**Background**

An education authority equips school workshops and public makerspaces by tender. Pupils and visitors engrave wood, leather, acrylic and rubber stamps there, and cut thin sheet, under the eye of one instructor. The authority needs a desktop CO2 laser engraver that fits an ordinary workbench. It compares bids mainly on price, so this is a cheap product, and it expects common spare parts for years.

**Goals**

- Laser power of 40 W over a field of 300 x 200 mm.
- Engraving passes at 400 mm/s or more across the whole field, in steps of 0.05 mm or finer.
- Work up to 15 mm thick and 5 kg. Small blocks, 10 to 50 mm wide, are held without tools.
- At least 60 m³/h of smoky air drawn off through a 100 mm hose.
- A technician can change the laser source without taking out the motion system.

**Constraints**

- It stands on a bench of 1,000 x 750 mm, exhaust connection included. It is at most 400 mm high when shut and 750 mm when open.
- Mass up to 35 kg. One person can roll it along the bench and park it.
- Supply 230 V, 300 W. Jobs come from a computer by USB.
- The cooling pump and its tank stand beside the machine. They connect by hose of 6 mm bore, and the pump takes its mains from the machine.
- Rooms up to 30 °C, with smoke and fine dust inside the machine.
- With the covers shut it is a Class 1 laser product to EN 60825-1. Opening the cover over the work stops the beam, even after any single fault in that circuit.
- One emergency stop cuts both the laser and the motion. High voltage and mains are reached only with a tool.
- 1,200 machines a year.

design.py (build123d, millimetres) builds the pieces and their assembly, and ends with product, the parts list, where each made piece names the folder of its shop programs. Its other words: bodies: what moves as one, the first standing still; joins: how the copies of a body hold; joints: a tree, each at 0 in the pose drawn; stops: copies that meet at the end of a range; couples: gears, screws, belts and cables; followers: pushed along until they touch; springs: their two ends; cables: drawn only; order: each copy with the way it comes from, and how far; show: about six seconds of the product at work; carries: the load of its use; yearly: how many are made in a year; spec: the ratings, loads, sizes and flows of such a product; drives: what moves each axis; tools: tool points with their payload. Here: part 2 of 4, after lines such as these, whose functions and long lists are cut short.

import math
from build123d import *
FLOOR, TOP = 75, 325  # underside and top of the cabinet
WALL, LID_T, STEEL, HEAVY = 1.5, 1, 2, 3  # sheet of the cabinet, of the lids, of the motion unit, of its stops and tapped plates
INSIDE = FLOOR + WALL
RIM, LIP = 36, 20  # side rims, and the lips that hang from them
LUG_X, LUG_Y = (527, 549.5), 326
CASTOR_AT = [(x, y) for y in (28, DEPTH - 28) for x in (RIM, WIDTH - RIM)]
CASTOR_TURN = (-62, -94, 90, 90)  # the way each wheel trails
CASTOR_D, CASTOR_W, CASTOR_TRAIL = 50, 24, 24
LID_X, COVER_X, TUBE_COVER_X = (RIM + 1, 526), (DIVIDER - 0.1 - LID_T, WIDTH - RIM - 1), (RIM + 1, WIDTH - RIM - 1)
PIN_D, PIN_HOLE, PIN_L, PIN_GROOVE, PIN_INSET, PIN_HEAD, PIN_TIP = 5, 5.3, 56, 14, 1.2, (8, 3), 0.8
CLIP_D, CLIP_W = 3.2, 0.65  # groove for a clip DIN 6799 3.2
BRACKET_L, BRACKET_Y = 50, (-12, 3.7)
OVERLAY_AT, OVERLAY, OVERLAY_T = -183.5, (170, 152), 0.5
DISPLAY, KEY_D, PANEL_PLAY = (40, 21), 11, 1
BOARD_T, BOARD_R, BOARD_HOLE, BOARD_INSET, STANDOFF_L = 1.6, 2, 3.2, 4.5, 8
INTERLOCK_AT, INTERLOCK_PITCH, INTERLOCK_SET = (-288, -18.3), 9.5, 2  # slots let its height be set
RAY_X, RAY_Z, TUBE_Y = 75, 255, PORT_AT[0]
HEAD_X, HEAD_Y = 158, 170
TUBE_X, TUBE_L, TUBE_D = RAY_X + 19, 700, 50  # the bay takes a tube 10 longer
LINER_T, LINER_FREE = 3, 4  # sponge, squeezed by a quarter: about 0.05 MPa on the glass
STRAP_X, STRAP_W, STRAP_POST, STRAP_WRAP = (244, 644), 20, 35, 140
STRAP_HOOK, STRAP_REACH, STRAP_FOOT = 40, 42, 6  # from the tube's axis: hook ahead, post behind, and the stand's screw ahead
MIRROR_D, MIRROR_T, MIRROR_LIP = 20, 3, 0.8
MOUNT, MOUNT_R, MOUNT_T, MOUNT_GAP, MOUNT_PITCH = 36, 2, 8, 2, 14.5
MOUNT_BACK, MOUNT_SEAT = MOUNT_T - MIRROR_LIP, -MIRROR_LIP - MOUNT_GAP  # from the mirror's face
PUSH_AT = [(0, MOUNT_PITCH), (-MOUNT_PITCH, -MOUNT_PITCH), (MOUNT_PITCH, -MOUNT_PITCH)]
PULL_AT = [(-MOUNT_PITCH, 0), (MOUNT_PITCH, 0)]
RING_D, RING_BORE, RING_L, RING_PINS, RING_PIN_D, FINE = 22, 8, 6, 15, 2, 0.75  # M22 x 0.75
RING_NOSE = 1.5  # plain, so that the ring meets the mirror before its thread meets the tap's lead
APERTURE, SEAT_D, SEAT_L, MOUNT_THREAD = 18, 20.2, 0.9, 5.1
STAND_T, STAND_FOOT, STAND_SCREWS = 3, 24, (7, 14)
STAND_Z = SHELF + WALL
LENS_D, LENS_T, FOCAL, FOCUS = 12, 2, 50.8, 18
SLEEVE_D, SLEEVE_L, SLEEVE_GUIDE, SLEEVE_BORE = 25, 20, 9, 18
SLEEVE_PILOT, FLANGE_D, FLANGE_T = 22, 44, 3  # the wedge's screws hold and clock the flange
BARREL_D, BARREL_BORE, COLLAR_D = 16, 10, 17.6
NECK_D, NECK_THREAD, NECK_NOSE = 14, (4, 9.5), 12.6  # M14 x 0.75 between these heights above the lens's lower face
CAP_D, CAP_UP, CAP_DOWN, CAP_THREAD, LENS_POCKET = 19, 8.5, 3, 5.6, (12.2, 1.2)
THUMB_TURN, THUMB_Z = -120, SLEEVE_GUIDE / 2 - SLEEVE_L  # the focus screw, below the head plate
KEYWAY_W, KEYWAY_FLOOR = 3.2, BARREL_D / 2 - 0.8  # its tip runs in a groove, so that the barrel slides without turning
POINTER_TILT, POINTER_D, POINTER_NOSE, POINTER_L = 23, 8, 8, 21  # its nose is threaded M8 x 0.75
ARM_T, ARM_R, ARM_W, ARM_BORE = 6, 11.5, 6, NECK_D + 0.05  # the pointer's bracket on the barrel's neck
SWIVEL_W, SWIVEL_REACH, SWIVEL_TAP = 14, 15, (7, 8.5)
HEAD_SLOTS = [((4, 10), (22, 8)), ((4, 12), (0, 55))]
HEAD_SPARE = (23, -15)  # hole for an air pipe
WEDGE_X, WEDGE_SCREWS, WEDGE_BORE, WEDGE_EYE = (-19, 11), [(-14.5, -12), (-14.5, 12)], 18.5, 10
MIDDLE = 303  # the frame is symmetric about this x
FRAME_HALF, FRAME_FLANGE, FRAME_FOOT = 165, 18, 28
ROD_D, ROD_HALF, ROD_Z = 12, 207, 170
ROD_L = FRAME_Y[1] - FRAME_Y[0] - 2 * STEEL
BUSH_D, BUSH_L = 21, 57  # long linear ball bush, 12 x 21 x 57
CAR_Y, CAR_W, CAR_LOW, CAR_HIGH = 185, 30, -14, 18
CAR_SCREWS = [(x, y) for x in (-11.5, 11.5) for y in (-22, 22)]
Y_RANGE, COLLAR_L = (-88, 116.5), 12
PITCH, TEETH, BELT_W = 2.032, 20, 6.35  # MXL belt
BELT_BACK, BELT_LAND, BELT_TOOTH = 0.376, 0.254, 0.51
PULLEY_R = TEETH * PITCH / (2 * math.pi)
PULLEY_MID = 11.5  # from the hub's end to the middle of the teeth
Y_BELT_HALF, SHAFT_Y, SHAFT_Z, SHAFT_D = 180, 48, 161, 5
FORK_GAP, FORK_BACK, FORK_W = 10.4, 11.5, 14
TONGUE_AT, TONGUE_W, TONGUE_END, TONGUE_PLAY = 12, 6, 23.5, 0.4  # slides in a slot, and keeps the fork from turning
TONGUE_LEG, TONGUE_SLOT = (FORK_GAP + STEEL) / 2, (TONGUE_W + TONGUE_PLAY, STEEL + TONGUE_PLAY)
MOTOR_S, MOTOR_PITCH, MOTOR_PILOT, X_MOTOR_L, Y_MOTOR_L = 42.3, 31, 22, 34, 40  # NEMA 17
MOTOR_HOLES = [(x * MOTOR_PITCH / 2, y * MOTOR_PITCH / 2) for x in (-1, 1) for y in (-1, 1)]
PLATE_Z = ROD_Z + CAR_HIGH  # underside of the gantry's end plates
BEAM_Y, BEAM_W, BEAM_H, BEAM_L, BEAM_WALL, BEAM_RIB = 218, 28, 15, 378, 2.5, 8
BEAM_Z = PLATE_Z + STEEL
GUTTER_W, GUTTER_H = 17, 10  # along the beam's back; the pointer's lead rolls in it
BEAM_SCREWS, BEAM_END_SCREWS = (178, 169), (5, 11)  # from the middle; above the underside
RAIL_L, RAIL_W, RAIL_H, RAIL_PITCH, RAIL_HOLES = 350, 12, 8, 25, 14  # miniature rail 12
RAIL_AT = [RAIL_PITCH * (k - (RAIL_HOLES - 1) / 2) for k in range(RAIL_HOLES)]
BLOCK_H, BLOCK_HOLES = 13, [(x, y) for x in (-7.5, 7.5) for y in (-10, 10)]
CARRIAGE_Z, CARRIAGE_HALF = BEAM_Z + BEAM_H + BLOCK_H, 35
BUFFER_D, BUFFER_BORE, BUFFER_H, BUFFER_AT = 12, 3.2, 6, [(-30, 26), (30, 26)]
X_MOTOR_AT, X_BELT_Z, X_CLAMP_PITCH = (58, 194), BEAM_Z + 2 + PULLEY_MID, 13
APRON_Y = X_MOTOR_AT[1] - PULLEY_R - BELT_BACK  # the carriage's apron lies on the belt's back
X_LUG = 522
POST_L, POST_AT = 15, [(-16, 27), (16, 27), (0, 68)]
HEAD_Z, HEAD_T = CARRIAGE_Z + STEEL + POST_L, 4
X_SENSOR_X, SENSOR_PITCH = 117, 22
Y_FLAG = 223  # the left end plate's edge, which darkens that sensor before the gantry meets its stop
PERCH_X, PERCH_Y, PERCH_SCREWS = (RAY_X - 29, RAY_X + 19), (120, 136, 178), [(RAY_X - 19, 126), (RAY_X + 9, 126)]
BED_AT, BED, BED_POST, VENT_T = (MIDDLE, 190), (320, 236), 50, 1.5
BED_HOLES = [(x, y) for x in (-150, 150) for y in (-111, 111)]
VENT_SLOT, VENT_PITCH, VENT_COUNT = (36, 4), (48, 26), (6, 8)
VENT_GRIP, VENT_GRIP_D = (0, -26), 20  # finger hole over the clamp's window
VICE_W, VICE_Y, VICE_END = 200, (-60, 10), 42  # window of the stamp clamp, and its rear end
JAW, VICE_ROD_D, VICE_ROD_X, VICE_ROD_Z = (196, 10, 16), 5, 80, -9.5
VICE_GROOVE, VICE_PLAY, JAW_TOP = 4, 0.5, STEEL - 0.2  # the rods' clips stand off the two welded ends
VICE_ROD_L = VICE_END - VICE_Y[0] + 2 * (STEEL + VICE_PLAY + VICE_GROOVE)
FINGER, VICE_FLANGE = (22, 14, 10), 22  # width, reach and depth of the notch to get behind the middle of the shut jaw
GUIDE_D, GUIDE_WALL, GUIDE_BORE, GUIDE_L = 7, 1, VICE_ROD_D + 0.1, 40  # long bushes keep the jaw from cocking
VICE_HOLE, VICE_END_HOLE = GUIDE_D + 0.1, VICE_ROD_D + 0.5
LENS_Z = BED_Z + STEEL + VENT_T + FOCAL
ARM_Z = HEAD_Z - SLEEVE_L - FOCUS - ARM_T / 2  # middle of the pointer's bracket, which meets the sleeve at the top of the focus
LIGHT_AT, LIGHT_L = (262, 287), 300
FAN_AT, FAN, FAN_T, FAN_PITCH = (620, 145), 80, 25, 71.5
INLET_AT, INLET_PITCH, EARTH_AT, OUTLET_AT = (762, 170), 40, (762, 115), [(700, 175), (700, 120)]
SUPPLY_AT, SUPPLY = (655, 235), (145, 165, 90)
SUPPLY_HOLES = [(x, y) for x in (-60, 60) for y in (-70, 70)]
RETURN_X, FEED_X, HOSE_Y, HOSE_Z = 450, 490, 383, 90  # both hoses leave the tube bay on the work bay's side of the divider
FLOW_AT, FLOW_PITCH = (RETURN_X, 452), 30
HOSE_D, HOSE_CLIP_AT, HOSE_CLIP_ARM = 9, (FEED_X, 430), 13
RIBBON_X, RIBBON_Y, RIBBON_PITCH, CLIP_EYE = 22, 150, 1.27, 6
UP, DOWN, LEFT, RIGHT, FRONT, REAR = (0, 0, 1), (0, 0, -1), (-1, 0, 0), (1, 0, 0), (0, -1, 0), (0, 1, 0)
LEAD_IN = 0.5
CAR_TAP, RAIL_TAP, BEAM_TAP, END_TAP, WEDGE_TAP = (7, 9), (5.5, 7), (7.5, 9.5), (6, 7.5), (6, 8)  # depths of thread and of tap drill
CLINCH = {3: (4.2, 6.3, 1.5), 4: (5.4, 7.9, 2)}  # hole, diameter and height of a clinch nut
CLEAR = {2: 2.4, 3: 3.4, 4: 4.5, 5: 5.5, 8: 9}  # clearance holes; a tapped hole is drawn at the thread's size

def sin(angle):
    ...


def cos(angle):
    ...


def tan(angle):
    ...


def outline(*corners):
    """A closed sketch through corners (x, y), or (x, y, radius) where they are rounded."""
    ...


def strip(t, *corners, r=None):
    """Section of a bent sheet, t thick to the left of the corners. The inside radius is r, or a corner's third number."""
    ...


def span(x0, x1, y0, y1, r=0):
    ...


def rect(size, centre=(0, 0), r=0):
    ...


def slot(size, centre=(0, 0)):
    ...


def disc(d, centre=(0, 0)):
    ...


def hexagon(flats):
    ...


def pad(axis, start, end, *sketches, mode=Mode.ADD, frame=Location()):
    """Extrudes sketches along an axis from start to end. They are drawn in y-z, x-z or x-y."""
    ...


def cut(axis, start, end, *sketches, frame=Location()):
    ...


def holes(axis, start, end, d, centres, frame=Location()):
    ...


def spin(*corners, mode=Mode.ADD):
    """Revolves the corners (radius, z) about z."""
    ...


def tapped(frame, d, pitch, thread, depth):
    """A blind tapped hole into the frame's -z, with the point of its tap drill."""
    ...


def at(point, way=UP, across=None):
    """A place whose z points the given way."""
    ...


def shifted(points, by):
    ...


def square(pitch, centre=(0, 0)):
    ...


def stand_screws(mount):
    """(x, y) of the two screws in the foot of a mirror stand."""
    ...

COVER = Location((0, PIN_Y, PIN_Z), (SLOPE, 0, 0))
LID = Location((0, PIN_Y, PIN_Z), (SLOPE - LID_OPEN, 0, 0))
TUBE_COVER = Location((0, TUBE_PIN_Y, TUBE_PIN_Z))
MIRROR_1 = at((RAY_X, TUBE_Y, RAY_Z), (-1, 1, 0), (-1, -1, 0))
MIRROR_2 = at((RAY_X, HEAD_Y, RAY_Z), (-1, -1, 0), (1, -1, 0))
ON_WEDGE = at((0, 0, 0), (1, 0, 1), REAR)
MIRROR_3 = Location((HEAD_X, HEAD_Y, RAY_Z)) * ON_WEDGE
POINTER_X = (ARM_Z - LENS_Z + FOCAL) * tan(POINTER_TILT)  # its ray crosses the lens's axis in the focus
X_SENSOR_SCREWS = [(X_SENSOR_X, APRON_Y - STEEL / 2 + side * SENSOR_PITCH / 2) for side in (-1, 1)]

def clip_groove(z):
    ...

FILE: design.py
# ---------------------------------------------------------------- gantry
def make_left_end_plate():
    """Carries the X motor, the X home sensor and mirror 2; its rear edge trips the Y home sensor."""
    inner, back = MIDDLE - FRAME_HALF, BEAM_Y + BEAM_W / 2
    with BuildPart() as plate:
        pad("z", 0, STEEL, outline((PERCH_X[0] - 2, PERCH_Y[0], 3), (PERCH_X[1] + 2, PERCH_Y[0], 3), (114, 156, 3), (124, 168, 3), (124, 200, 3), (inner + 2, 204, 3), (inner + 2, back, 3), (80, back, 3), (80, Y_FLAG, 2),
                                   (RIM + 1, Y_FLAG, 3), (RIM + 1, 172, 3), (PERCH_X[0] - 2, 160, 3)))
        holes("z", 0, STEEL, MOTOR_PILOT + 0.3, [X_MOTOR_AT])
        holes("z", 0, STEEL, CLEAR[3], shifted(MOTOR_HOLES, X_MOTOR_AT) + shifted(CAR_SCREWS, (MIDDLE - ROD_HALF, CAR_Y)))
        holes("z", 0, STEEL, CLEAR[4], [(MIDDLE - x, BEAM_Y) for x in BEAM_SCREWS])
        holes("z", 0, STEEL, CLINCH[3][0], X_SENSOR_SCREWS + PERCH_SCREWS)
    return plate.part


def make_right_end_plate():
    """Its lug takes the screw that tensions the X belt, and the tongue of the idler's fork."""
    inner, outer, back, y = MIDDLE + FRAME_HALF - 2, MIDDLE + ROD_HALF + CAR_W / 2 + 1, BEAM_Y + BEAM_W / 2, X_MOTOR_AT[1]
    with BuildPart() as plate:
        pad("z", 0, STEEL, outline((492, 156, 3), (outer, 156, 3), (outer, back, 3), (inner, back, 3), (inner, 204, 3), (492, 184, 3)))
        cut("z", 0, STEEL, span(X_LUG - 2 * STEEL - 1.5, outer, y - TONGUE_AT - 9, y + 8))
        pad("y", y - TONGUE_AT - 7, y + 6, strip(STEEL, (X_LUG - 10, 0), (X_LUG, 0), (X_LUG, X_BELT_Z - PLATE_Z + 6)))
        holes("x", X_LUG - STEEL, X_LUG, CLEAR[4], [(y, X_BELT_Z - PLATE_Z)])
        cut("x", X_LUG - STEEL, X_LUG, rect(TONGUE_SLOT, (y - TONGUE_AT, X_BELT_Z - PLATE_Z - TONGUE_LEG)))
        holes("z", 0, STEEL, CLEAR[3], shifted(CAR_SCREWS, (MIDDLE + ROD_HALF, CAR_Y)))
        holes("z", 0, STEEL, CLEAR[4], [(MIDDLE + x, BEAM_Y) for x in BEAM_SCREWS])
    return plate.part


def beam_section():
    """The extrusion's outline with its gutter, and its two voids, as (y, z, radius)."""
    half, lip = BEAM_W / 2, BEAM_W / 2 + GUTTER_W
    box = lambda y0, y1, z0, z1: [(y0, z0, 1), (y1, z0, 1), (y1, z1, 1), (y0, z1, 1)]
    gutter = [(lip + BEAM_WALL, 0, 1), (lip + BEAM_WALL, GUTTER_H, 1), (lip, GUTTER_H, 1), (lip, BEAM_WALL, 0.5), (half, BEAM_WALL, 0.5)]
    return [(-half, 0, 1), *gutter, (half, BEAM_H, 1), (-half, BEAM_H, 1)], [box(side * BEAM_RIB / 2, side * (half - BEAM_WALL), BEAM_WALL, BEAM_H - BEAM_WALL) for side in (-1, 1)]


def make_beam():
    skin, voids = beam_section()
    with BuildPart() as beam:
        pad("x", -BEAM_L / 2, BEAM_L / 2, outline(*skin))
        cut("x", -BEAM_L / 2, BEAM_L / 2, *[outline(*void) for void in voids])
        for x in RAIL_AT:
            tapped(Location((x, 0, BEAM_H)), 3, 0.5, *RAIL_TAP)
        for side in (-1, 1):
            for x in BEAM_SCREWS:
                tapped(at((side * x, 0, 0), DOWN), 4, 0.7, *BEAM_TAP)
            for z in BEAM_END_SCREWS:
                tapped(at((side * BEAM_L / 2, 0, z), (side, 0, 0)), 3, 0.5, *END_TAP)
    return beam.part


def make_beam_stop():
    """End plate of the beam; the carriage's buffer meets its wing, which lies above the belt."""
    half = BEAM_W / 2
    with BuildPart() as stop:
        pad("x", 0, HEAVY, outline((-half, 0.5, 2), (half, 0.5, 2), (half, 20, 4), (-half, 38, 4), (-half - 14, 38, 3), (-half - 14, 22, 3), (-half, 22, 2)))
        holes("x", 0, HEAVY, CLEAR[3], [(0, z) for z in BEAM_END_SCREWS])
    return stop.part


def make_mirror_perch():
    """Lifts mirror 2 from the end plate to the height of the tube's shelf."""
    (start, riser, end), high = PERCH_Y, STAND_Z - BEAM_Z - STEEL
    with BuildPart() as perch:
        pad("x", *PERCH_X, strip(STEEL, (start, 0), (riser + STEEL, 0), (riser + STEEL, high), (end, high)))
        holes("z", 0, STEEL, CLEAR[3], PERCH_SCREWS)
        holes("z", high, high + STEEL, CLINCH[3][0], stand_screws(MIRROR_2))
    return perch.part


# ---------------------------------------------------------------- head, about the lens's axis
def make_x_carriage():
    """Lies on the ball block; its apron carries the belt clamp and trips the X home sensor."""
    half, apron, hem = CARRIAGE_HALF, APRON_Y - STEEL - HEAD_Y, BEAM_Z + 3 - CARRIAGE_Z
    with BuildPart() as carriage:
        pad("x", -half, half, strip(STEEL, (apron + 8, STEEL), (apron, STEEL), (apron, hem)))
        cut("y", apron, apron + STEEL, *[outline((side * 8, hem), (side * half, hem), (side * half, hem + 1.5), (side * 14, hem + 1.5)) for side in (-1, 1)])  # clears the sensor's floor
        pad("z", 0, STEEL, outline((-half, apron + 6), (half, apron + 6), (half, 34, 3), (14, 60, 3), (14, 74, 3), (-14, 74, 3), (-14, 60, 3), (-half, 34, 3)))
        holes("z", 0, STEEL, CLEAR[3], shifted(BLOCK_HOLES, (0, BEAM_Y - HEAD_Y)))
        holes("z", 0, STEEL, CLINCH[3][0], POST_AT + BUFFER_AT)
        holes("y", apron, apron + STEEL, CLEAR[3], [(0, X_BELT_Z - CARRIAGE_Z + side * X_CLAMP_PITCH / 2) for side in (-1, 1)])
    return carriage.part


def make_x_belt_clamp():
    with BuildPart() as clamp:
        pad("z", 0, HEAVY, rect((16, X_CLAMP_PITCH + 8), r=2))
        holes("z", 0, HEAVY, 3, [(0, side * X_CLAMP_PITCH / 2) for side in (-1, 1)])
    return clamp.part


def make_buffer():
    r, bore = BUFFER_D / 2, BUFFER_BORE / 2
    with BuildPart() as buffer:
        spin((bore, 0), (r, 0), (r, BUFFER_H - 1), (r - 1, BUFFER_H), (bore, BUFFER_H))
    return buffer.part


def make_head_plate():
    with BuildPart() as plate:
        pad("z", 0, HEAD_T, outline((-22, -22, 2), (29, -22, 2), (29, 32, 4), (13, 50, 4), (13, 76, 2), (-13, 76, 2), (-13, 50, 4), (-22, 32, 4)))
        holes("z", 0, HEAD_T, SLEEVE_PILOT, [(0, 0)])
        holes("z", 0, HEAD_T, CLEAR[3], POST_AT + WEDGE_SCREWS + [HEAD_SPARE])
        cut("z", 0, HEAD_T, *[slot(size, centre) for size, centre in HEAD_SLOTS])
    return plate.part


def wedge_section():
    """(x, z) from the point where the ray meets mirror 3."""
    (left, right), low, face = WEDGE_X, HEAD_Z + HEAD_T - RAY_Z, MOUNT_SEAT / cos(45)
    return [(left, low), (right, low), (right, face - right), (left + 3, face - left - 3), (left, face - left - 3)]


def make_wedge():
    low = HEAD_Z + HEAD_T - RAY_Z
    with BuildPart() as wedge:
        pad("y", -MOUNT / 2, MOUNT / 2, outline(*wedge_section()))
        holes("z", low, -low, WEDGE_BORE, [(0, 0)])
        holes("x", WEDGE_X[0], 0, WEDGE_EYE, [(0, 0)])
        for x, y in WEDGE_SCREWS:
            tapped(at((x, y, low), DOWN), 3, 0.5, *WEDGE_TAP)
        for x, y in PULL_AT:
            tapped(ON_WEDGE * Location((x, y, MOUNT_SEAT)), 3, 0.5, *WEDGE_TAP)
    return wedge.part


SLEEVE_SCREWS = [(x * cos(THUMB_TURN) + y * sin(THUMB_TURN), y * cos(THUMB_TURN) - x * sin(THUMB_TURN)) for x, y in WEDGE_SCREWS]


def make_sleeve():
    """Hangs under the head plate by its flange; the barrel slides in it, and its collar rests on the step."""
    r, flange, pilot, guide, top, step = SLEEVE_D / 2, FLANGE_D / 2, SLEEVE_PILOT / 2 - 0.03, BARREL_D / 2 + 0.025, HEAD_T - 0.2, SLEEVE_GUIDE - SLEEVE_L
    with BuildPart() as sleeve:
        spin((guide, -SLEEVE_L), (r, -SLEEVE_L), (r, -FLANGE_T), (flange, -FLANGE_T), (flange, 0), (pilot, 0), (pilot, top), (SLEEVE_BORE / 2, top), (SLEEVE_BORE / 2, step), (guide, step))
        ends = sleeve.edges().filter_by(GeomType.CIRCLE).group_by(Axis.Z)
        chamfer(ends[0] + ends[-1], LEAD_IN)
        holes("x", 0, r, 3, [(0, THUMB_Z)])
        holes("z", -FLANGE_T, 0, CLEAR[3], SLEEVE_SCREWS)
    return sleeve.part


BARREL_SHOULDER, BARREL_COLLAR = ARM_Z + ARM_T / 2 - LENS_Z, HEAD_Z - SLEEVE_L + SLEEVE_GUIDE - LENS_Z  # above the lens's lower face
KEYWAY_Z, KEYWAY_L = HEAD_Z + THUMB_Z - FOCUS / 2 - LENS_Z, FOCUS + 5


def make_barrel():
    """Its neck carries the pointer's bracket and the lens cap; its nose presses the lens."""
    r, bore, neck, nose, collar = BARREL_D / 2, BARREL_BORE / 2, NECK_D / 2, NECK_NOSE / 2, COLLAR_D / 2
    with BuildPart() as barrel:
        spin((bore, LENS_T), (nose, LENS_T), (nose, NECK_THREAD[0]), (neck, NECK_THREAD[0] + neck - nose), (neck, BARREL_SHOULDER), (r - 0.3, BARREL_SHOULDER), (r, BARREL_SHOULDER + 0.3),
             (r, BARREL_COLLAR), (collar, BARREL_COLLAR), (collar, BARREL_COLLAR + 2), (bore, BARREL_COLLAR + 2))
        chamfer(barrel.edges().filter_by(GeomType.CIRCLE).group_by(Axis.Z)[-1], LEAD_IN)
        cut("x", KEYWAY_FLOOR, r, slot((KEYWAY_W, KEYWAY_L), (0, KEYWAY_Z)))
    return barrel.part


def cap_bore():
    """(radius, z) from the top down: the thread's core, a cone that leads the lens in, and its pocket."""
    core, pocket, deep = (NECK_D - FINE) / 2, LENS_POCKET[0] / 2, LENS_POCKET[1]
    return [(core, CAP_UP), (core, deep + LEAD_IN), (pocket, deep), (pocket, 0)]


def make_lens_cap():
    """The lens lies centred in it while it is screwed on; its eye is as wide as the barrel's bore."""
    r, eye = CAP_D / 2, BARREL_BORE / 2
    with BuildPart() as cap:
        spin((eye, -CAP_DOWN), (r - CAP_DOWN, -CAP_DOWN), (r, 0), (r, CAP_UP), *cap_bore(), (eye, 0))
        holes("z", CAP_UP - CAP_THREAD, CAP_UP, NECK_D, [(0, 0)])
    return cap.part


def make_pointer_bracket():
    """Rides on the barrel, so that the dot stays in the focus on work of any height."""
    r, near, far, end = ARM_R, -SWIVEL_REACH, -SWIVEL_REACH - ARM_W, round(POINTER_X) + 6
    with BuildPart() as bracket:
        pad("z", -ARM_T / 2, ARM_T / 2, outline((-r, r, r), (-r, -r * tan(22.5), r), (-far - r / cos(45), far, 6), (end, far, 2), (end, near, 2), (r, near, 5.5), (r, r, r)))
        holes("z", -ARM_T / 2, ARM_T / 2, ARM_BORE, [(0, 0)])
        holes("x", -r, 0, 3, [(0, 0)])
        holes("y", far, near, CLEAR[3], [(POINTER_X, 0)])
    return bracket.part


def make_pointer_swivel():
    """The pointer screws into it; it is aimed by hand, and one screw clamps it to the bracket."""
    with BuildPart() as swivel:
        pad("z", -ARM_T / 2, ARM_T / 2, span(-SWIVEL_W / 2, SWIVEL_W / 2, -SWIVEL_REACH, SWIVEL_W / 2))
        holes("z", -ARM_T / 2, ARM_T / 2, POINTER_D, [(0, 0)])
        tapped(at((0, -SWIVEL_REACH, 0), FRONT), 3, 0.5, *SWIVEL_TAP)
    return swivel.part


# ---------------------------------------------------------------- mirror mounts, about the middle of the mirror's face
MOUNT_BORES = [(APERTURE, -MIRROR_LIP), (SEAT_D, 0), (RING_D - FINE, SEAT_L)]  # each with the height of its floor


def make_mirror_plate():
    faces = (-MIRROR_LIP, MOUNT_BACK)
    with BuildPart() as plate:
        pad("z", *faces, rect((MOUNT, MOUNT), r=MOUNT_R))
        for d, start in (*MOUNT_BORES, (RING_D, MOUNT_BACK - MOUNT_THREAD)):
            holes("z", start, MOUNT_BACK, d, [(0, 0)])
        holes("z", *faces, 3, PUSH_AT)
        holes("z", *faces, CLEAR[3], PULL_AT)
    return plate.part


def make_mirror_ring():
    r, nose, bore = RING_D / 2, MIRROR_D / 2, RING_BORE / 2
    with BuildPart() as ring:
        spin((bore, 0), (nose, 0), (nose, RING_NOSE), (r, RING_NOSE + LEAD_IN), (r, RING_L - LEAD_IN), (r - LEAD_IN, RING_L), (bore, RING_L))
        holes("z", 0, RING_L, RING_PIN_D, [(side * RING_PINS / 2, 0) for side in (-1, 1)])  # for a pin spanner
    return ring.part


def make_mirror_stand():
    front, low = MOUNT_SEAT - STAND_T, STAND_Z - RAY_Z
    with BuildPart() as stand:
        pad("x", -MOUNT / 2, MOUNT / 2, strip(STAND_T, (low, STAND_FOOT), (low, front), (0, front), r=4))
        pad("z", front, MOUNT_SEAT, rect((MOUNT, MOUNT), r=MOUNT_R))
        holes("z", front, MOUNT_SEAT, RING_D + 0.5, [(0, 0)])
        holes("z", front, MOUNT_SEAT, 3, PULL_AT)
        cut("y", low, low + STAND_T, *[slot((CLEAR[3], 7), (side * STAND_SCREWS[0], STAND_SCREWS[1])) for side in (-1, 1)])
    return stand.part


# ---------------------------------------------------------------- tube clamps
STRAP_EAR = RAY_Z - STAND_Z - STRAP_POST - 2 * WALL  # from the tube's axis to an ear


def make_strap_stand():
    """The front ears of both straps hook into its window, so the only screw lies behind the tube, where a driver reaches it."""
    half, axis = STRAP_W / 2 + 6, RAY_Z - STAND_Z
    with BuildPart() as stand:
        pad("x", -half, half, strip(WALL, (-STRAP_HOOK - WALL, axis + STRAP_EAR + 7), (-STRAP_HOOK - WALL, 0), (STRAP_REACH + 7, 0)))
        cut("y", -STRAP_HOOK - WALL, -STRAP_HOOK, rect((STRAP_W + 0.6, 2 * (STRAP_EAR + WALL)), (0, axis)))
        holes("z", 0, WALL, CLEAR[4], [(0, STRAP_REACH), (0, -STRAP_FOOT)])
    return stand.part


def make_tube_strap():
    r, lean = TUBE_D / 2 + LINER_T, STRAP_WRAP / 2
    crown = r / cos(lean)
    knee = (crown - STRAP_EAR) / tan(lean)
    with BuildPart() as strap:
        pad("x", -STRAP_W / 2, STRAP_W / 2, strip(WALL, (-STRAP_HOOK - 5, STRAP_EAR), (-knee, STRAP_EAR), (0, crown, r), (knee, STRAP_EAR), (STRAP_REACH + 6, STRAP_EAR)))
        holes("z", STRAP_EAR, STRAP_EAR + WALL, CLEAR[4], [(0, STRAP_REACH)])
    return strap.part


# ---------------------------------------------------------------- bed and stamp clamp
def make_bed():
    with BuildPart() as bed:
        pad("z", 0, STEEL, rect(BED, r=4))
        cut("z", 0, STEEL, span(-VICE_W / 2, VICE_W / 2, *VICE_Y, 1.5))
        cut("z", 0, STEEL, rect((FINGER[0], 2 * FINGER[1]), (0, VICE_Y[0]), 4))
        holes("z", 0, STEEL, CLEAR[4], BED_HOLES)
    return bed.part


VENT_AT = [(VENT_PITCH[0] * (i - (VENT_COUNT[0] - 1) / 2), VENT_PITCH[1] * (k - (VENT_COUNT[1] - 1) / 2)) for i in range(VENT_COUNT[0]) for k in range(VENT_COUNT[1])]


def make_vented_plate():
    """Lies on the bed, located by the heads of the bed's screws."""
    with BuildPart() as plate:
        pad("z", 0, VENT_T, rect(BED, r=4))
        cut("z", 0, VENT_T, *[slot(VENT_SLOT, centre) for centre in VENT_AT])
        holes("z", 0, VENT_T, 8.2, BED_HOLES)
        holes("z", 0, VENT_T, VENT_GRIP_D, [VENT_GRIP])
    return plate.part


def make_vice_end():
    with BuildPart() as end:
        pad("x", -VICE_W / 2, VICE_W / 2, strip(STEEL, (VICE_FLANGE, 0), (0, 0), (0, -16)))
        cut("z", -FINGER[2], 0, rect((FINGER[0], 2 * FINGER[1])))
        holes("y", 0, STEEL, VICE_END_HOLE, [(side * VICE_ROD_X, VICE_ROD_Z) for side in (-1, 1)])
    return end.part


def make_vice_jaw():
    with BuildPart() as jaw:
        pad("x", -JAW[0] / 2, JAW[0] / 2, span(0, JAW[1], JAW_TOP - JAW[2], JAW_TOP))
        holes("y", 0, JAW[1], VICE_HOLE, [(side * VICE_ROD_X, VICE_ROD_Z) for side in (-1, 1)])
    return jaw.part


def make_vice_guide():
    with BuildPart() as guide:
        spin((GUIDE_BORE / 2, 0), (GUIDE_D / 2, 0), (GUIDE_D / 2, GUIDE_L), (GUIDE_BORE / 2, GUIDE_L))
    return guide.part


def make_vice_rod():
    half = VICE_ROD_L / 2
    with BuildPart() as rod:
        pad("z", -half, half, disc(VICE_ROD_D))
        chamfer(rod.edges().filter_by(GeomType.CIRCLE), LEAD_IN)
        clip_groove(half - VICE_GROOVE)
        clip_groove(VICE_GROOVE - half - CLIP_W)
    return rod.part


# ---------------------------------------------------------------- standard parts
HEADS = {  # diameter, height and key of a screw's head
    "ISO4762": {2: (3.8, 2, 1.5), 3: (5.5, 3, 2.5), 4: (7, 4, 3)},
    "ISO7380": {3: (5.7, 1.65, 2), 4: (7.6, 2.2, 2.5), 5: (9.5, 2.75, 3)},
    "ISO7045": {3: (5.6, 2.4, 0), 4: (8, 3.1, 0)},
}
NUTS = {2: (4, 1.6), 3: (5.5, 2.4), 4: (7, 3.2), 8: (13, 6.8)}  # ISO 4032


def make_screw(kind, d, length):
    head, high, key = HEADS[kind][d]
    crown = {"ISO4762": [(head / 2, 0.9 * high), (0.45 * head, high)], "ISO7380": [(head / 2, 0.15 * high), (0.4 * head, 0.65 * high), (0.22 * head, high)],
             "ISO7045": [(head / 2, 0.45 * high), (0.42 * head, 0.8 * high), (0.28 * head, high)]}[kind]
    with BuildPart() as screw:
        spin((0, -length), (0.38 * d, -length), (d / 2, 0.12 * d - length), (d / 2, 0), (head / 2, 0), *crown, (0, high))
        if key:
            cut("z", 0.45 * high, high, hexagon(key))
        else:
            cut("z", 0.45 * high, high, rect((d, d / 5)))
            cut("z", 0.45 * high, high, rect((d / 5, d)))
    return screw.part


def make_sunk_screw(length):
    with BuildPart() as screw:  # ISO 10642 M3
        spin((0, -length), (1.5, -length), (1.5, -1.86), (3.36, 0), (0, 0))
        cut("z", -1.1, 0, hexagon(2))
    return screw.part


def make_set_screw(d, length):
    with BuildPart() as screw:  # ISO 4026
        spin((0, -length), (0.38 * d, -length), (d / 2, 0.12 * d - length), (d / 2, 0), (0, 0))
        cut("z", -d / 2, 0, hexagon(d / 2))
    return screw.part


def make_thumb_screw():
    with BuildPart() as screw:  # DIN 653 M3 x 10
        spin((0, -10), (1.5, -10), (1.5, 0), (6, 0), (6, 2.2), (5.7, 2.5), (0, 2.5))
        cut("z", 0, 2.5, *[disc(0.8, (6.1 * cos(a), 6.1 * sin(a))) for a in range(0, 360, 20)])
    return screw.part


def make_nut(d, high=None):
    with BuildPart() as nut:
        pad("z", 0, high or NUTS[d][1], hexagon(NUTS[d][0]))
        holes("z", 0, NUTS[d][1], d, [(0, 0)])
    return nut.part


def make_nylon_nut():
    with BuildPart() as nut:  # ISO 7040 M8
        add(make_nut(8))
        spin((4, 6.8), (6.1, 6.8), (5.2, 9.2), (4, 9.2))
    return nut.part


def make_washer(bore, d, t):
    with BuildPart() as washer:
        spin((bore / 2, 0), (d / 2, 0), (d / 2, t), (bore / 2, t))
    return washer.part


def make_clip():
    with BuildPart() as clip:  # DIN 6799 3.2
        pad("z", 0, 0.6, disc(7))
        holes("z", 0, 0.6, 3.2, [(0, 0)])
        cut("z", 0, 0.6, outline((0, -1.35), (2, -1.35), (4, -2), (4, 2), (2, 1.35), (0, 1.35)))
    return clip.part


def make_clinch_nut(d):
    shank, body, high = CLINCH[d]
    with BuildPart() as nut:
        spin((d / 2, -0.9), (shank / 2, -0.9), (shank / 2, 0), (body / 2, 0), (body / 2, high), (d / 2, high))
    return nut.part


def make_earth_stud():
    with BuildPart() as stud:
        spin((0, 0), (3.5, 0), (3.5, 1), (2, 1), (2, 9.5), (1.5, 10), (0, 10))
    return stud.part


def make_ring_terminal():
    with BuildPart() as terminal:
        pad("z", 0, 0.8, disc(8))
        pad("z", 0, 0.8, span(0, 8, -2, 2))
        pad("x", 7, 14, disc(4, (0, 1.9)))
        holes("z", 0, 0.8, 4.3, [(0, 0)])
    return terminal.part


def make_cable_clip():
    """The cables run along x."""
    with BuildPart() as clip:
        pad("z", 0, 1.5, rect((16, 15), r=2))
        pad("x", -3, 3, outline((-7.5, 0), (7.5, 0), (7.5, 11.5, 2), (-7.5, 11.5, 2)))
        cut("x", -3, 3, rect((13, 9), (0, CLIP_EYE), 1))
    return clip.part


HOSE_CLIP_T = 1.2
HOSE_CLIP_EYE = HOSE_D / 2 + HOSE_CLIP_T


def make_hose_clip():
    """The hose runs along y."""
    with BuildPart() as clip:
        pad("y", -5, 5, disc(2 * HOSE_CLIP_EYE, (0, HOSE_CLIP_EYE)))
        pad("z", 0, 2 * HOSE_CLIP_T, outline((0, -5), (HOSE_CLIP_ARM + 5, -5, 4), (HOSE_CLIP_ARM + 5, 5, 4), (0, 5)))
        holes("y", -5, 5, HOSE_D, [(0, HOSE_CLIP_EYE)])
        holes("z", 0, 2 * HOSE_CLIP_T, 4.4, [(HOSE_CLIP_ARM, 0)])
    return clip.part


def make_hose_tie():
    """Drawn with the wall of the hose that it squeezes onto a barb of 7"""
    with BuildPart() as tie:
        pad("z", -1.25, 1.25, disc(HOSE_D + 2))
        pad("z", -2.35, 2.35, rect((5, 3.6), (0, HOSE_D / 2 + 1.8), 0.8))
        holes("z", -3, 3, 7.02, [(0, 0)])
    return tie.part


def make_post(d, length, stud=0):
    """Hexagon standoff, tapped at its top, with a stud or a second thread below."""
    with BuildPart() as post:
        pad("z", 0, length, hexagon(NUTS[d][0]))
        holes("z", length - 3 * d, length, d, [(0, 0)])
        if stud:
            pad("z", -stud, 0, disc(d))
        else:
            holes("z", 0, 3 * d, d, [(0, 0)])
    return post.part


def make_grommet():
    with BuildPart() as grommet:  # push-in, with a tapered lip, for a hole of 14 in sheet of 1.5
        spin((5, -2.5), (6.4, -2.5), (7.6, -0.6), (7.6, 0), (7, 0), (7, WALL), (9, WALL), (9, WALL + 2.5, 1.5), (5, WALL + 2.5))
    return grommet.part


# ---------------------------------------------------------------- bought units: motion
def motor_section():
    half, corner = MOTOR_S / 2, 4.5
    return outline(*[(x * cos(a) - y * sin(a), x * sin(a) + y * cos(a)) for a in range(0, 360, 90) for x, y in ((half, half - corner), (half - corner, half))])


def make_motor_caps(length):
    with BuildPart() as caps:
        pad("z", -8, 0, motor_section())
        pad("z", -length, 9 - length, motor_section())
        pad("z", 0, 2, disc(MOTOR_PILOT))
        pad("y", -MOTOR_S / 2 - 3, 0, span(-7, 7, 2 - length, 8 - length))  # keyed socket
        holes("z", -length, 2, SHAFT_D + 0.2, [(0, 0)])
        holes("z", -4.5, 0, 3, MOTOR_HOLES)
    return caps.part


def make_motor_stator(length):
    with BuildPart() as stator:
        pad("z", 9 - length, -8, motor_section())
        holes("z", 9 - length, -8, 26, [(0, 0)])
    return stator.part


def make_motor_rotor(length, tail):
    """The shaft has a flat at each end that stands out."""
    with BuildPart() as rotor:
        pad("z", -length - tail, 24, disc(SHAFT_D))
        pad("z", 9.1 - length, -8.1, disc(25.7))
        cut("z", 3, 24, span(2, 3, -3, 3))
        if tail:
            cut("z", -length - tail, -length - 3, span(-3, 3, -3, -2))
    return rotor.part


def toothed_wheel(middle):
    """Twenty MXL grooves between two flanges."""
    tip, root = PULLEY_R - BELT_LAND, PULLEY_R - BELT_LAND - 0.65
    turns = [(k + 0.5) * 360 / TEETH for k in range(TEETH)]
    pad("z", middle - 3.5, middle + 3.5, outline(*[(r * cos(a + off), r * sin(a + off)) for a in turns for r, off in ((tip, -6), (root, -4.4), (root, 4.4), (tip, 6))]))
    for z in (middle - 4.5, middle + 3.5):
        pad("z", z, z + 1, disc(16))

def make_pulley():
    with BuildPart() as pulley:
        toothed_wheel(PULLEY_MID)
        pad("z", 0, 7, disc(16))
        holes("z", 0, 16, SHAFT_D, [(0, 0)])
        holes("x", 0, 8, 3, [(0, 3.5)])
    return pulley.part


def make_idler():
    with BuildPart() as idler:
        toothed_wheel(0)
        holes("z", -5, 5, 8, [(0, 0)])
        holes("z", -3, 3, 9, [(0, 0)])
    return idler.part


def make_idler_core():
    """The inner rings of the idler's two ball bearings."""
    with BuildPart() as core:
        spin(*[(r, side * z) for side in (-1, 1) for r, z in ((2.02, FORK_GAP / 2), (3.95, FORK_GAP / 2), (3.95, 2.95), (4.45, 2.95))[::-side]])
    return core.part


def on_belt(centres, s, out):
    """The point s along the belt from the top of its driving pulley, and so far outside the pitch line."""
    r, arc = PULLEY_R + out, math.pi * PULLEY_R
    back = s >= centres + arc
    s -= back * (centres + arc)
    x, y = (s, r) if s < centres else (centres + r * math.sin((s - centres) / PULLEY_R), r * math.cos((s - centres) / PULLEY_R))
    return (centres - x, -y) if back else (x, y)


def make_belt(teeth):
    centres, tip = (teeth - TEETH) * PITCH / 2, -BELT_LAND - BELT_TOOTH
    flanks = ((-0.57, -BELT_LAND), (-0.38, tip), (0.38, tip), (0.57, -BELT_LAND))
    inside = [on_belt(centres, (k + 0.5) * PITCH + along, out) for k in range(teeth) for along, out in flanks]
    back = 2 * (PULLEY_R + BELT_BACK)
    with BuildPart() as belt:
        pad("z", -BELT_W / 2, BELT_W / 2, Face(slot((centres + back, back), (centres / 2, 0)).outer_wire(), [Wire.make_polygon(inside)]))
    return belt.part


def rail_section(play):
    w, waist = RAIL_W / 2 + play, RAIL_W / 2 - 1 + play
    half = [(w, 0), (w, 3.6), (waist, 4.6), (waist, 5.4), (w, 6.4), (w, RAIL_H + play)]
    return outline(*half, *[(-y, z) for y, z in half[::-1]])


def make_rail():
    with BuildPart() as rail:
        pad("x", -RAIL_L / 2, RAIL_L / 2, rail_section(0))
        holes("z", 0, RAIL_H, 3.5, [(x, 0) for x in RAIL_AT])
        holes("z", 3.5, RAIL_H, 6, [(x, 0) for x in RAIL_AT])
    return rail.part


def make_ball_block():
    with BuildPart() as block:
        pad("z", 3, BLOCK_H, rect((21.7, 27)))
        pad("z", 3, BLOCK_H - 0.5, rect((34.7, 26.2)))  # end caps with wipers
        cut("x", -18, 18, rail_section(0.05))
        holes("z", BLOCK_H - 3.5, BLOCK_H, 3, BLOCK_HOLES)
    return block.part


def make_y_rod():
    r = ROD_D / 2
    with BuildPart() as rod:
        spin((0, 14), (2.5, 14), (2.5, 0), (r - 0.5, 0), (r, 0.5), (r, ROD_L - 0.5), (r - 0.5, ROD_L), (2.5, ROD_L), (2.5, ROD_L - 14), (0, ROD_L - 14))
    return rod.part


def make_ball_bush():
    r, bore, half = BUSH_D / 2, ROD_D / 2 + 0.02, BUSH_L / 2
    end = [(r, 21.7), (r - 0.5, 21.7), (r - 0.5, 23), (r, 23), (r, half - 0.5), (r - 0.5, half), (bore, half)]
    with BuildPart() as bush:
        spin(*end, *[(x, -z) for x, z in end[::-1]])
    return bush.part


def make_collar():
    with BuildPart() as collar:  # DIN 705, 12 x 22 x 12
        spin((ROD_D / 2 + 0.02, 0), (11, 0), (11, COLLAR_L), (ROD_D / 2 + 0.02, COLLAR_L))
        holes("x", 0, 11, 6, [(0, COLLAR_L / 2)])
    return collar.part


def make_bearing_outer():
    with BuildPart() as ring:  # F695ZZ, 5 x 13 x 4
        spin((3.85, -3), (6.5, -3), (6.5, 0), (7.5, 0), (7.5, 1), (3.85, 1), (3.85, 0), (4.35, 0), (4.35, -2), (3.85, -2))
    return ring.part


def make_bearing_inner():
    with BuildPart() as ring:
        spin((2.5, -3), (3.8, -3), (3.8, -1.95), (4.3, -1.95), (4.3, -0.05), (3.8, -0.05), (3.8, 1), (2.5, 1))
    return ring.part


def make_sensor_board():
    with BuildPart() as sensor:
        pad("z", 0, BOARD_T, rect((10, SENSOR_PITCH + 8), r=1))
        holes("z", 0, BOARD_T, 3.2, [(0, side * SENSOR_PITCH / 2) for side in (-1, 1)])
    return sensor.part


def make_sensor_fork():
    with BuildPart() as fork:
        pad("z", BOARD_T, BOARD_T + 8, rect((6, 12)))
        cut("z", BOARD_T + 1, BOARD_T + 8, rect((6, 5)))
    return fork.part


# ---------------------------------------------------------------- bought units: optics
def make_disc(d, t):
    with BuildPart() as blank:
        pad("z", 0, t, disc(d))
    return blank.part


def make_pointer():
    with BuildPart() as pointer:
        spin((0, 2 - POINTER_NOSE), (1.5, 2 - POINTER_NOSE), (1.5, -POINTER_NOSE), (POINTER_D / 2, -POINTER_NOSE), (POINTER_D / 2, 0), (5.5, 0), (5.5, POINTER_L - 3), (3, POINTER_L), (0, POINTER_L))
    return pointer.part


TUBE_CAP, TUBE_NECK, TUBE_PIN, TUBE_NOZZLE = 16, 44, 30, 62  # from each end of the tube
TUBE_CAP_D, ANODE_HOOD, NOZZLE_TIP, LINK_HIGH, LINK_BEND, LINK_GRIP = 28, 3, 27, 34, 7, 14
TUBE_ENDS = ((0, 1), (TUBE_L, -1))  # each end, and the way inward from it


def elbow(outside, inside, low, z, end, mode=Mode.ADD):
    """A pipe that rises from the tube at z, and turns along it to the end."""
    with BuildLine(mode=Mode.PRIVATE) as way:
        FilletPolyline((0, low, z), (0, LINK_HIGH, z), (0, LINK_HIGH, end), radius=LINK_BEND)
    section = disc(outside, (0, z)) - disc(inside, (0, z)) if inside else disc(outside, (0, z))
    sweep(Plane.XZ.offset(-low) * section, way.line, mode=mode)


def make_tube_glass():
    """Gas reservoir, water jacket and discharge bore, one inside the other; z runs from the output end, and y is up."""
    def both(*half):
        return [*half, *[(c[0], TUBE_L - c[1], *c[2:]) for c in half[::-1]]]

    r = TUBE_D / 2
    with BuildPart() as glass:
        spin(*both((4, TUBE_CAP), (11, TUBE_CAP), (11, TUBE_NECK, 4), (r, TUBE_NECK, 9)))
        spin(*both((13, TUBE_NECK + 1.8), (r - 1.8, TUBE_NECK + 1.8, 7.2)), mode=Mode.SUBTRACT)
        spin(*both((5.5, TUBE_NECK + 8), (11.5, TUBE_NECK + 8)), mode=Mode.SUBTRACT)
        for end, way in TUBE_ENDS:  # the jacket's nozzles stand on top, so that air leaves with the water
            root, tip = end + way * TUBE_NOZZLE, end + way * (TUBE_NOZZLE - LINK_BEND - LINK_GRIP - 1)
            elbow(6, 0, 12, root, tip)
            elbow(4, 0, 9, root, tip, Mode.SUBTRACT)
        for z in range(TUBE_L - 140, TUBE_L - 75, 8):  # turns of the gas return
            spin((12.9, z), (19, z, 2), (19, z + 5, 2), (12.9, z + 5))
        holes("x", 3, 11, 2, [(0, TUBE_PIN), (0, TUBE_L - TUBE_PIN)])
    return glass.part


def make_tube_metal():
    """Water-cooled mirror caps with their nozzles, and the electrode pins, which face the tube cover."""
    with BuildPart() as metal:
        for end, way in TUBE_ENDS:
            middle = (0, end + way * TUBE_CAP / 2)
            pad("z", end, end + way * TUBE_CAP, disc(TUBE_CAP_D))
            pad("y", 0, NOZZLE_TIP, disc(6, middle))
            pad("x", -NOZZLE_TIP, 0, disc(7, middle))  # for a hose of bore 6
            pad("x", -NOZZLE_TIP, 2 - NOZZLE_TIP, disc(8, middle))  # barb
            pad("x", 4.1, 19, disc(2, (0, end + way * TUBE_PIN)))
        holes("z", 0, 4, 10, [(0, 0)])  # the ray leaves here
    return metal.part


def make_anode_hood():
    """The cap at the anode takes on its voltage; hood and hoses leave none of its metal bare."""
    r, start = TUBE_CAP_D / 2, TUBE_L - TUBE_CAP
    with BuildPart() as hood:
        spin((0, TUBE_L), (r, TUBE_L), (r, start), (11, start), (11, start - 7), (r + ANODE_HOOD, start - 7, 3), (r + ANODE_HOOD, TUBE_L + ANODE_HOOD, 3), (0, TUBE_L + ANODE_HOOD))
        holes("y", 0, NOZZLE_TIP, 6, [(0, start + TUBE_CAP / 2)])
        holes("x", -NOZZLE_TIP, 0, 7, [(0, start + TUBE_CAP / 2)])
    return hood.part


def make_lead_boot():
    """Covers an electrode's pin and the joint of its lead."""
    with BuildPart() as boot:
        pad("x", 8, 27, disc(12))
        holes("z", -6, 6, 22.04, [(0, 0)])
        holes("x", 8, 19.1, 2.1, [(0, 0)])
        holes("x", 19.1, 27, 5.1, [(0, 0)])
    return boot.part


def make_tube_liner():
    """Its lips hook round the straps' edges, and keep the tube from sliding. Drawn as thick as it is before they squeeze it."""
    r, half, lip = TUBE_D / 2, STRAP_W / 2, TUBE_D / 2 + LINER_T + 2
    side = [(r, half + 4), (lip, half + 4), (lip, half), (r + LINER_FREE, half)]
    with BuildPart() as liner:
        spin(*side, *[(x, -z) for x, z in side[::-1]])
    return liner.part


def make_tube_links():
    """Silicone hose 5 x 8 from each cap to the jacket, stretched over nozzles of 6."""
    with BuildPart() as links:
        for end, way in TUBE_ENDS:
            elbow(8, 5, TUBE_CAP_D / 2 + ANODE_HOOD, end + way * TUBE_CAP / 2, end + way * (TUBE_NOZZLE - LINK_BEND - 1))
    return links.part


# ---------------------------------------------------------------- bought units: castors
CASTOR_AXLE = (CASTOR_TRAIL, CASTOR_D / 2 - FLOOR)


def make_castor_head():
    with BuildPart() as head:
        spin((0, 15), (4, 15), (4, 0), (18, 0), (18, -4), (5, -4), (5, -8.2), (8, -8.2), (8, -10), (0, -10))
    return head.part


def make_castor_fork():
    inner = CASTOR_W / 2 + 1.5
    cheek = outline((-15, -6), (30, -6), (42, -22, 6), (CASTOR_TRAIL + 7, CASTOR_AXLE[1] - 8, 6), (CASTOR_TRAIL - 9, CASTOR_AXLE[1] - 8, 6), (-15, -24, 8))
    with BuildPart() as fork:
        spin((5.1, -4.1), (22, -4.1, 2), (22, -14), (20, -14), (20, -8.1), (5.1, -8.1))
        pad("z", -8, -6, span(10, 30, -inner, inner))
        for y in (-inner - 2, inner):
            pad("y", y, y + 2, cheek)
        holes("y", -20, 20, 6, [CASTOR_AXLE])
        for side in (-1, 1):  # rivets of the brake
            pad("y", side * (inner + 2), side * (inner + 3), disc(4, (32, -14)), disc(4, (30, -29)))
    return fork.part


def make_castor_axle():
    out = CASTOR_W / 2 + 3.5
    with BuildPart() as axle:
        pad("y", -out, out, disc(6, CASTOR_AXLE))
        for side in (-1, 1):
            pad("y", side * out, side * (out + 2), disc(10, CASTOR_AXLE))
    return axle.part


def make_castor_pedal():
    inner = CASTOR_W / 2 + 1.5
    with BuildPart() as pedal:
        pad("y", -inner, inner, outline((30, -8), (32, -13, 1), (48, -24, 6), (56, -38, 4), (72, -46, 1), (77, -40, 2), (70, -28, 6), (57, -24, 4), (54, -11, 4)))
        for side in (-1, 1):
            pad("y", side * inner, side * (inner + 2), outline((43, -12, 2), (44, -34, 4), (72, -48, 2), (78, -40, 2), (70, -27, 6), (58, -23, 4), (54, -10, 4)))
    return pedal.part


def make_castor_tyre():
    r, half = CASTOR_D / 2, CASTOR_W / 2
    with BuildPart() as tyre:
        spin((17, -half), (r, -half, 5), (r, half, 5), (17, half))
    return tyre.part


def make_castor_hub():
    half = CASTOR_W / 2
    side = [(17, half), (13, half), (12, half - 4), (6, half - 4), (6, half + 1.4), (3.05, half + 1.4)]
    with BuildPart() as hub:
        spin(*side, *[(r, -z) for r, z in side[::-1]])
    return hub.part


# ---------------------------------------------------------------- bought units: electrics
def make_stop_body():
    with BuildPart() as body:
        spin((0, -14), (11, -14), (11, 0), (16, 0), (16, 6), (9.1, 6), (9.1, -2), (0, -2))
    return body.part


def make_stop_bezel():
    with BuildPart() as bezel:
        spin((9.1, 6), (15, 6), (15, 11, 1.5), (9.1, 11))
    return bezel.part


def make_stop_head():
    with BuildPart() as head:
        spin((0, 2), (9, 2), (9, 15), (21, 15, 1), (21, 24, 5), (10, 26), (10, 25.4), (0, 25.4))
    return head.part


def make_stop_nut():
    with BuildPart() as nut:
        spin((11, -LID_T), (14.5, -LID_T), (14.5, -LID_T - 6), (11, -LID_T - 6))
    return nut.part


def make_stop_contacts():
    with BuildPart() as contacts:
        pad("z", -20, -14, rect((29, 29), r=2))
        pad("z", -47, -20, *[rect((9.7, 38), (x, 0)) for x in (-5, 5)])
        holes("z", -47, -44, 6, [(x, y) for x in (-5, 5) for y in (-14, 14)])  # screw terminals
    return contacts.part


ROCKER_TABS = [(x, y) for x in (0, 10) for y in (-5.5, 5.5)]


def make_rocker_housing():
    panel = LID_T + OVERLAY_T
    with BuildPart() as housing:
        pad("z", 0, 2.2, rect((31, 25), r=1))
        pad("z", -17, 0, rect((28.2, 21.7)))
        pad("y", -5, 5, *[outline((side * 14, -panel), (side * 14.75, -panel), (side * 14, -11)) for side in (-1, 1)])  # snaps
        cut("z", -5.6, 2.2, rect((26.2, 20.3)))
        holes("y", -10.6, 10.6, 1.3, [(0, 1.1)])
        pad("z", -26, -17, *[rect((0.8, 6.3), tab) for tab in ROCKER_TABS])
    return housing.part


def make_rocker():
    with BuildPart() as rocker:
        pad("y", -10, 10, outline((-12.6, -2), (12.6, -2), (12.3, 3.2), (0, 1.6), (-12.3, 3.2)))
        pad("y", -10.55, 10.55, disc(1.2))
    return rocker.part


def make_key_switch():
    with BuildPart() as switch:
        pad("z", 0, 3.5, rect((12, 12), r=1))
    return switch.part


def make_key_cap():
    with BuildPart() as cap:
        spin((0, 3.5), (KEY_D / 2, 3.5), (KEY_D / 2, STANDOFF_L + 1.6, 1), (0, STANDOFF_L + 1.6))
    return cap.part


def make_display_case():
    with BuildPart() as case:
        pad("z", 0, STANDOFF_L + 0.8, rect(DISPLAY))
        cut("z", STANDOFF_L - 0.2, STANDOFF_L + 0.8, rect((DISPLAY[0] - 4, DISPLAY[1] - 4)))
    return case.part


def make_display_face():
    bars = [((5.6, 1.2), (0, y)) for y in (-6.2, 0, 6.2)] + [((1.2, 4.6), (x, y)) for x in (-3.6, 3.6) for y in (-3.1, 3.1)]
    with BuildPart() as face:
        pad("z", STANDOFF_L - 0.2, STANDOFF_L + 0.6, rect((DISPLAY[0] - 4, DISPLAY[1] - 4)))
        cut("z", STANDOFF_L + 0.3, STANDOFF_L + 0.6, *[rect(size, (x + digit, y)) for digit in (-11.5, 0, 11.5) for size, (x, y) in bars])
    return face.part


def make_lamp():
    with BuildPart() as lamp:
        spin((0, 0), (2.2, 0), (2.2, 4.5), (1.5, 4.5), (1.5, STANDOFF_L + 1.6, 1.4), (0, STANDOFF_L + 1.6))
    return lamp.part


LEVER_HINGE, LEVER_LIFT = (-8.6, 7.6), 12.5


def make_switch_case():
    with BuildPart() as case:
        pad("z", 0, 6.4, span(-9.9, 9.9, -2.9, 7.3, 0.4))
        holes("z", 0, 6.4, 2.35, [(side * INTERLOCK_PITCH / 2, 0) for side in (-1, 1)])
        pad("z", 0, 1.3, disc(2.2, LEVER_HINGE))
        pad("z", 5.1, 6.4, disc(2.2, LEVER_HINGE))
        holes("z", 0.5, 5.9, 1.3, [LEVER_HINGE])
        cut("z", 1.3, 5.1, span(-9.9, -6, 6.9, 7.3))
        pad("z", 1.6, 4.8, *[span(x - 0.25, x + 0.25, -9.3, -2.9) for x in (-8, 0.8, 8)])
    return case.part


def make_switch_lever():
    with BuildPart() as lever:
        pad("z", 0.6, 5.8, disc(1.2, LEVER_HINGE))
        pad("z", 1.4, 5, span(0, 16, -0.15, 0.15), frame=Location((*LEVER_HINGE, 0), (0, 0, LEVER_LIFT)))
    return lever.part


def make_light():
    with BuildPart() as light:
        pad("x", 10 - LIGHT_L / 2, LIGHT_L / 2 - 10, outline((-7, 0), (7, 0), (7, 9, 4), (-7, 9, 4)))
        pad("z", 0, 2, rect((LIGHT_L, 12), r=3))
        holes("z", 0, 2, CLEAR[3], [(side * (LIGHT_L / 2 - 5), 0) for side in (-1, 1)])
    return light.part


SUPPLY_PLUGS = {"mains": (-45, 4), "control": (5, 6), "low": (48, 4)}  # x and poles of its terminal blocks


def make_supply_case():
    """A perforated cover over the converter, with a fan under its grille."""
    width, length, high = SUPPLY
    with BuildPart() as case:
        pad("z", 0, high, rect((width, length), r=2))
        pad("z", 0, 8, span(-width / 2, width / 2, -length / 2 - 14, 0))
        cut("z", high - 3, high, *[rect((7, 7), (8 + 9 * i, -55 + 9 * k)) for i in range(6) for k in range(6)])
        pad("y", length / 2, length / 2 + 8, disc(12, (50, 60)))  # high-voltage outlet
        holes("z", 0, 6, 4, SUPPLY_HOLES)
    return case.part


def make_supply_terminals():
    with BuildPart() as terminals:
        for x, poles in SUPPLY_PLUGS.values():
            pad("z", 8, 22, rect((5 * poles, 12), (x, -SUPPLY[1] / 2 - 6)))
            holes("z", 19, 22, 3.4, [(x + 5 * k - 2.5 * (poles - 1), -SUPPLY[1] / 2 - 6) for k in range(poles)])
    return terminals.part


def make_flow_switch():
    axis = HOSE_Z - INSIDE
    with BuildPart() as switch:
        pad("z", 0, axis + 11, rect((22, 44), r=3))
        pad("y", -38, 38, disc(7, (0, axis)))
        for side in (-1, 1):  # barbs
            pad("y", side * 36, side * 38, disc(8, (0, axis)))
        holes("y", -38, 38, 5, [(0, axis)])
        holes("z", 0, 6, 3, [(0, side * FLOW_PITCH / 2) for side in (-1, 1)])
    return switch.part


def make_inlet():
    """IEC 60320 C14, with a fuse drawer."""
    with BuildPart() as inlet:
        pad("z", 0, 3, outline((-15.5, -18, 2), (15.5, -18, 2), (26.5, 0, 5), (15.5, 18, 2), (-15.5, 18, 2), (-26.5, 0, 5)))
        pad("z", -24, 0, rect((27.1, 31.6), r=2.3))
        cut("z", -13.5, 3, outline((-12.3, -3.3), (12.3, -3.3), (12.3, 8.3), (7.3, 13.3), (-7.3, 13.3), (-12.3, 8.3)))
        cut("z", 1.5, 3, rect((24, 8), (0, -10.2)))
        pad("z", 1.5, 3, rect((23, 7), (0, -10.2)))
        for pin in ((-7, 3), (7, 3), (0, 7)):
            pad("z", -14, 1.5, rect((2, 4), pin))
            pad("z", -32, -24, rect((0.8, 4.8), pin))
        with Locations(*[(side * INLET_PITCH / 2, 0, 3) for side in (-1, 1)]):
            CounterSinkHole(CLEAR[3] / 2, 3.36, counter_sink_angle=90)
    return inlet.part


def make_outlet():
    with BuildPart() as outlet:
        pad("z", 0, 3, rect((40, 40), r=2))
        pad("z", -22, 0, rect((33.7, 33.7), r=1))
        pad("y", -5, 5, *[outline((side * 16.8, -WALL), (side * 17.5, -WALL), (side * 16.8, -11)) for side in (-1, 1)])  # snaps
        cut("z", -14, 3, rect((2, 7), (0, 8)), rect((7, 5), (-9, -4), 2), rect((7, 5), (9, -4), 2))
        pad("z", -30, -22, *[rect((0.8, 4.8), tab) for tab in ((-9, -4), (9, -4), (0, 8))])
    return outlet.part


def make_plug():
    with BuildPart() as plug:
        pad("z", 3, 21, outline((-18, -12, 5), (18, -12, 5), (12, 16, 5), (-12, 16, 5)))
        spin((0, 21), (7, 21), (4.5, 36), (0, 36))
        pad("z", -13, 3, rect((2, 6.3), (0, 8)), disc(5, (-9, -4)), disc(5, (9, -4)))
    return plug.part


def make_earth_post():
    with BuildPart() as post:
        spin((0, -14), (2, -14), (2, 0), (6, 0), (6, 4), (3, 4), (3, 6), (6, 6), (5.5, 22), (2, 22), (2, 8), (0, 8))
    return post.part


def make_fan_frame(size, thick, pitch):
    with BuildPart() as frame:
        for z in (0, thick - 4):
            pad("z", z, z + 4, rect((size, size), r=4))
        pad("z", 0, thick, disc(size - 0.4), *[disc(8, corner) for corner in square(pitch)])
        holes("z", 0, thick, size - 5, [(0, 0)])
        pad("z", 0, 4, disc(size / 2))
        for turn in (0, 120, 240):
            pad("z", 0, 4, span(-2, 2, 0, size / 2 - 2), frame=Rotation(0, 0, turn))
        pad("z", 4, thick - 6, disc(6))  # spindle
        pad("z", thick - 10, thick - 8, disc(8))
        holes("z", 0, thick, 4.3, square(pitch))
    return frame.part


def make_fan_rotor(size, thick):
    low, high = 4.2, thick - 0.5
    blade = outline((-0.12 * size, low + 1), (1.5 - 0.12 * size, low + 1), (0.12 * size, high - 1), (0.12 * size - 1.5, high - 1))
    with BuildPart() as rotor:
        for turn in range(0, 360, 72):
            pad("x", size / 6, size / 2, blade, frame=Rotation(0, 0, turn))
        pad("z", low, high, disc(size - 8), mode=Mode.INTERSECT)
        pad("z", low, high, disc(size / 2))
        holes("z", low, thick - 5.9, 6.1, [(0, 0)])
        holes("z", thick - 10.1, thick - 7.9, 8.2, [(0, 0)])
    return rotor.part


def make_fan_guard():
    with BuildPart() as guard:
        for r in range(8, FAN // 2, 6):
            spin((r, 0.5), (r + 1.5, 0.5), (r + 1.5, 3), (r, 3))
        for turn in (45, 135):
            pad("z", 0, 1.5, rect((FAN_PITCH / cos(45), 2)), frame=Rotation(0, 0, turn))
        pad("z", 0, 1.5, *[disc(8, corner) for corner in square(FAN_PITCH)])
        holes("z", 0, 1.5, CLEAR[4], square(FAN_PITCH))
    return guard.part


# ---------------------------------------------------------------- places
def up(place, z):
    return place * Location((0, 0, z))


def on(frame, points, z, way=UP):
    return [frame * at((x, y, z), way) for x, y in points]


def facing(points, y, way):
    return [at((x, y, z), way) for x, z in points]


ORIGIN = Location()
SIDES = ((-1, LEFT), (1, RIGHT))
CASTORS = [Location((x, y, FLOOR), (0, 0, turn)) for (x, y), turn in zip(CASTOR_AT, CASTOR_TURN)]
CASTOR_WHEELS = [castor * at((CASTOR_AXLE[0], 0, CASTOR_AXLE[1]), REAR) for castor in CASTORS]
HINGED = ((LID, LID_X, 0), (COVER, (LUG_X[1] + 1, COVER_X[1]), 0), (TUBE_COVER, TUBE_COVER_X, 180))
PINS = [frame * at((edge - side * (PIN_INSET + BRACKET_L), 0, 0), way) for frame, edges, _ in HINGED for edge, (side, way) in zip(edges, SIDES)]
BRACKETS = [frame * Location((edge - side * (PIN_INSET + BRACKET_L / 2), 0, 0), (0, 0, turn)) * Location((-BRACKET_L / 2, 0, 0)) for frame, edges, turn in HINGED for edge, (side, _) in zip(edges, SIDES)]
MOUNTS = (MIRROR_1, MIRROR_2, MIRROR_3)
FRAME = Location((MIDDLE, 0, 0))
CARS = [Location((MIDDLE + side * ROD_HALF, CAR_Y, ROD_Z), (0, 0, 90 + 90 * side)) for side, _ in SIDES]
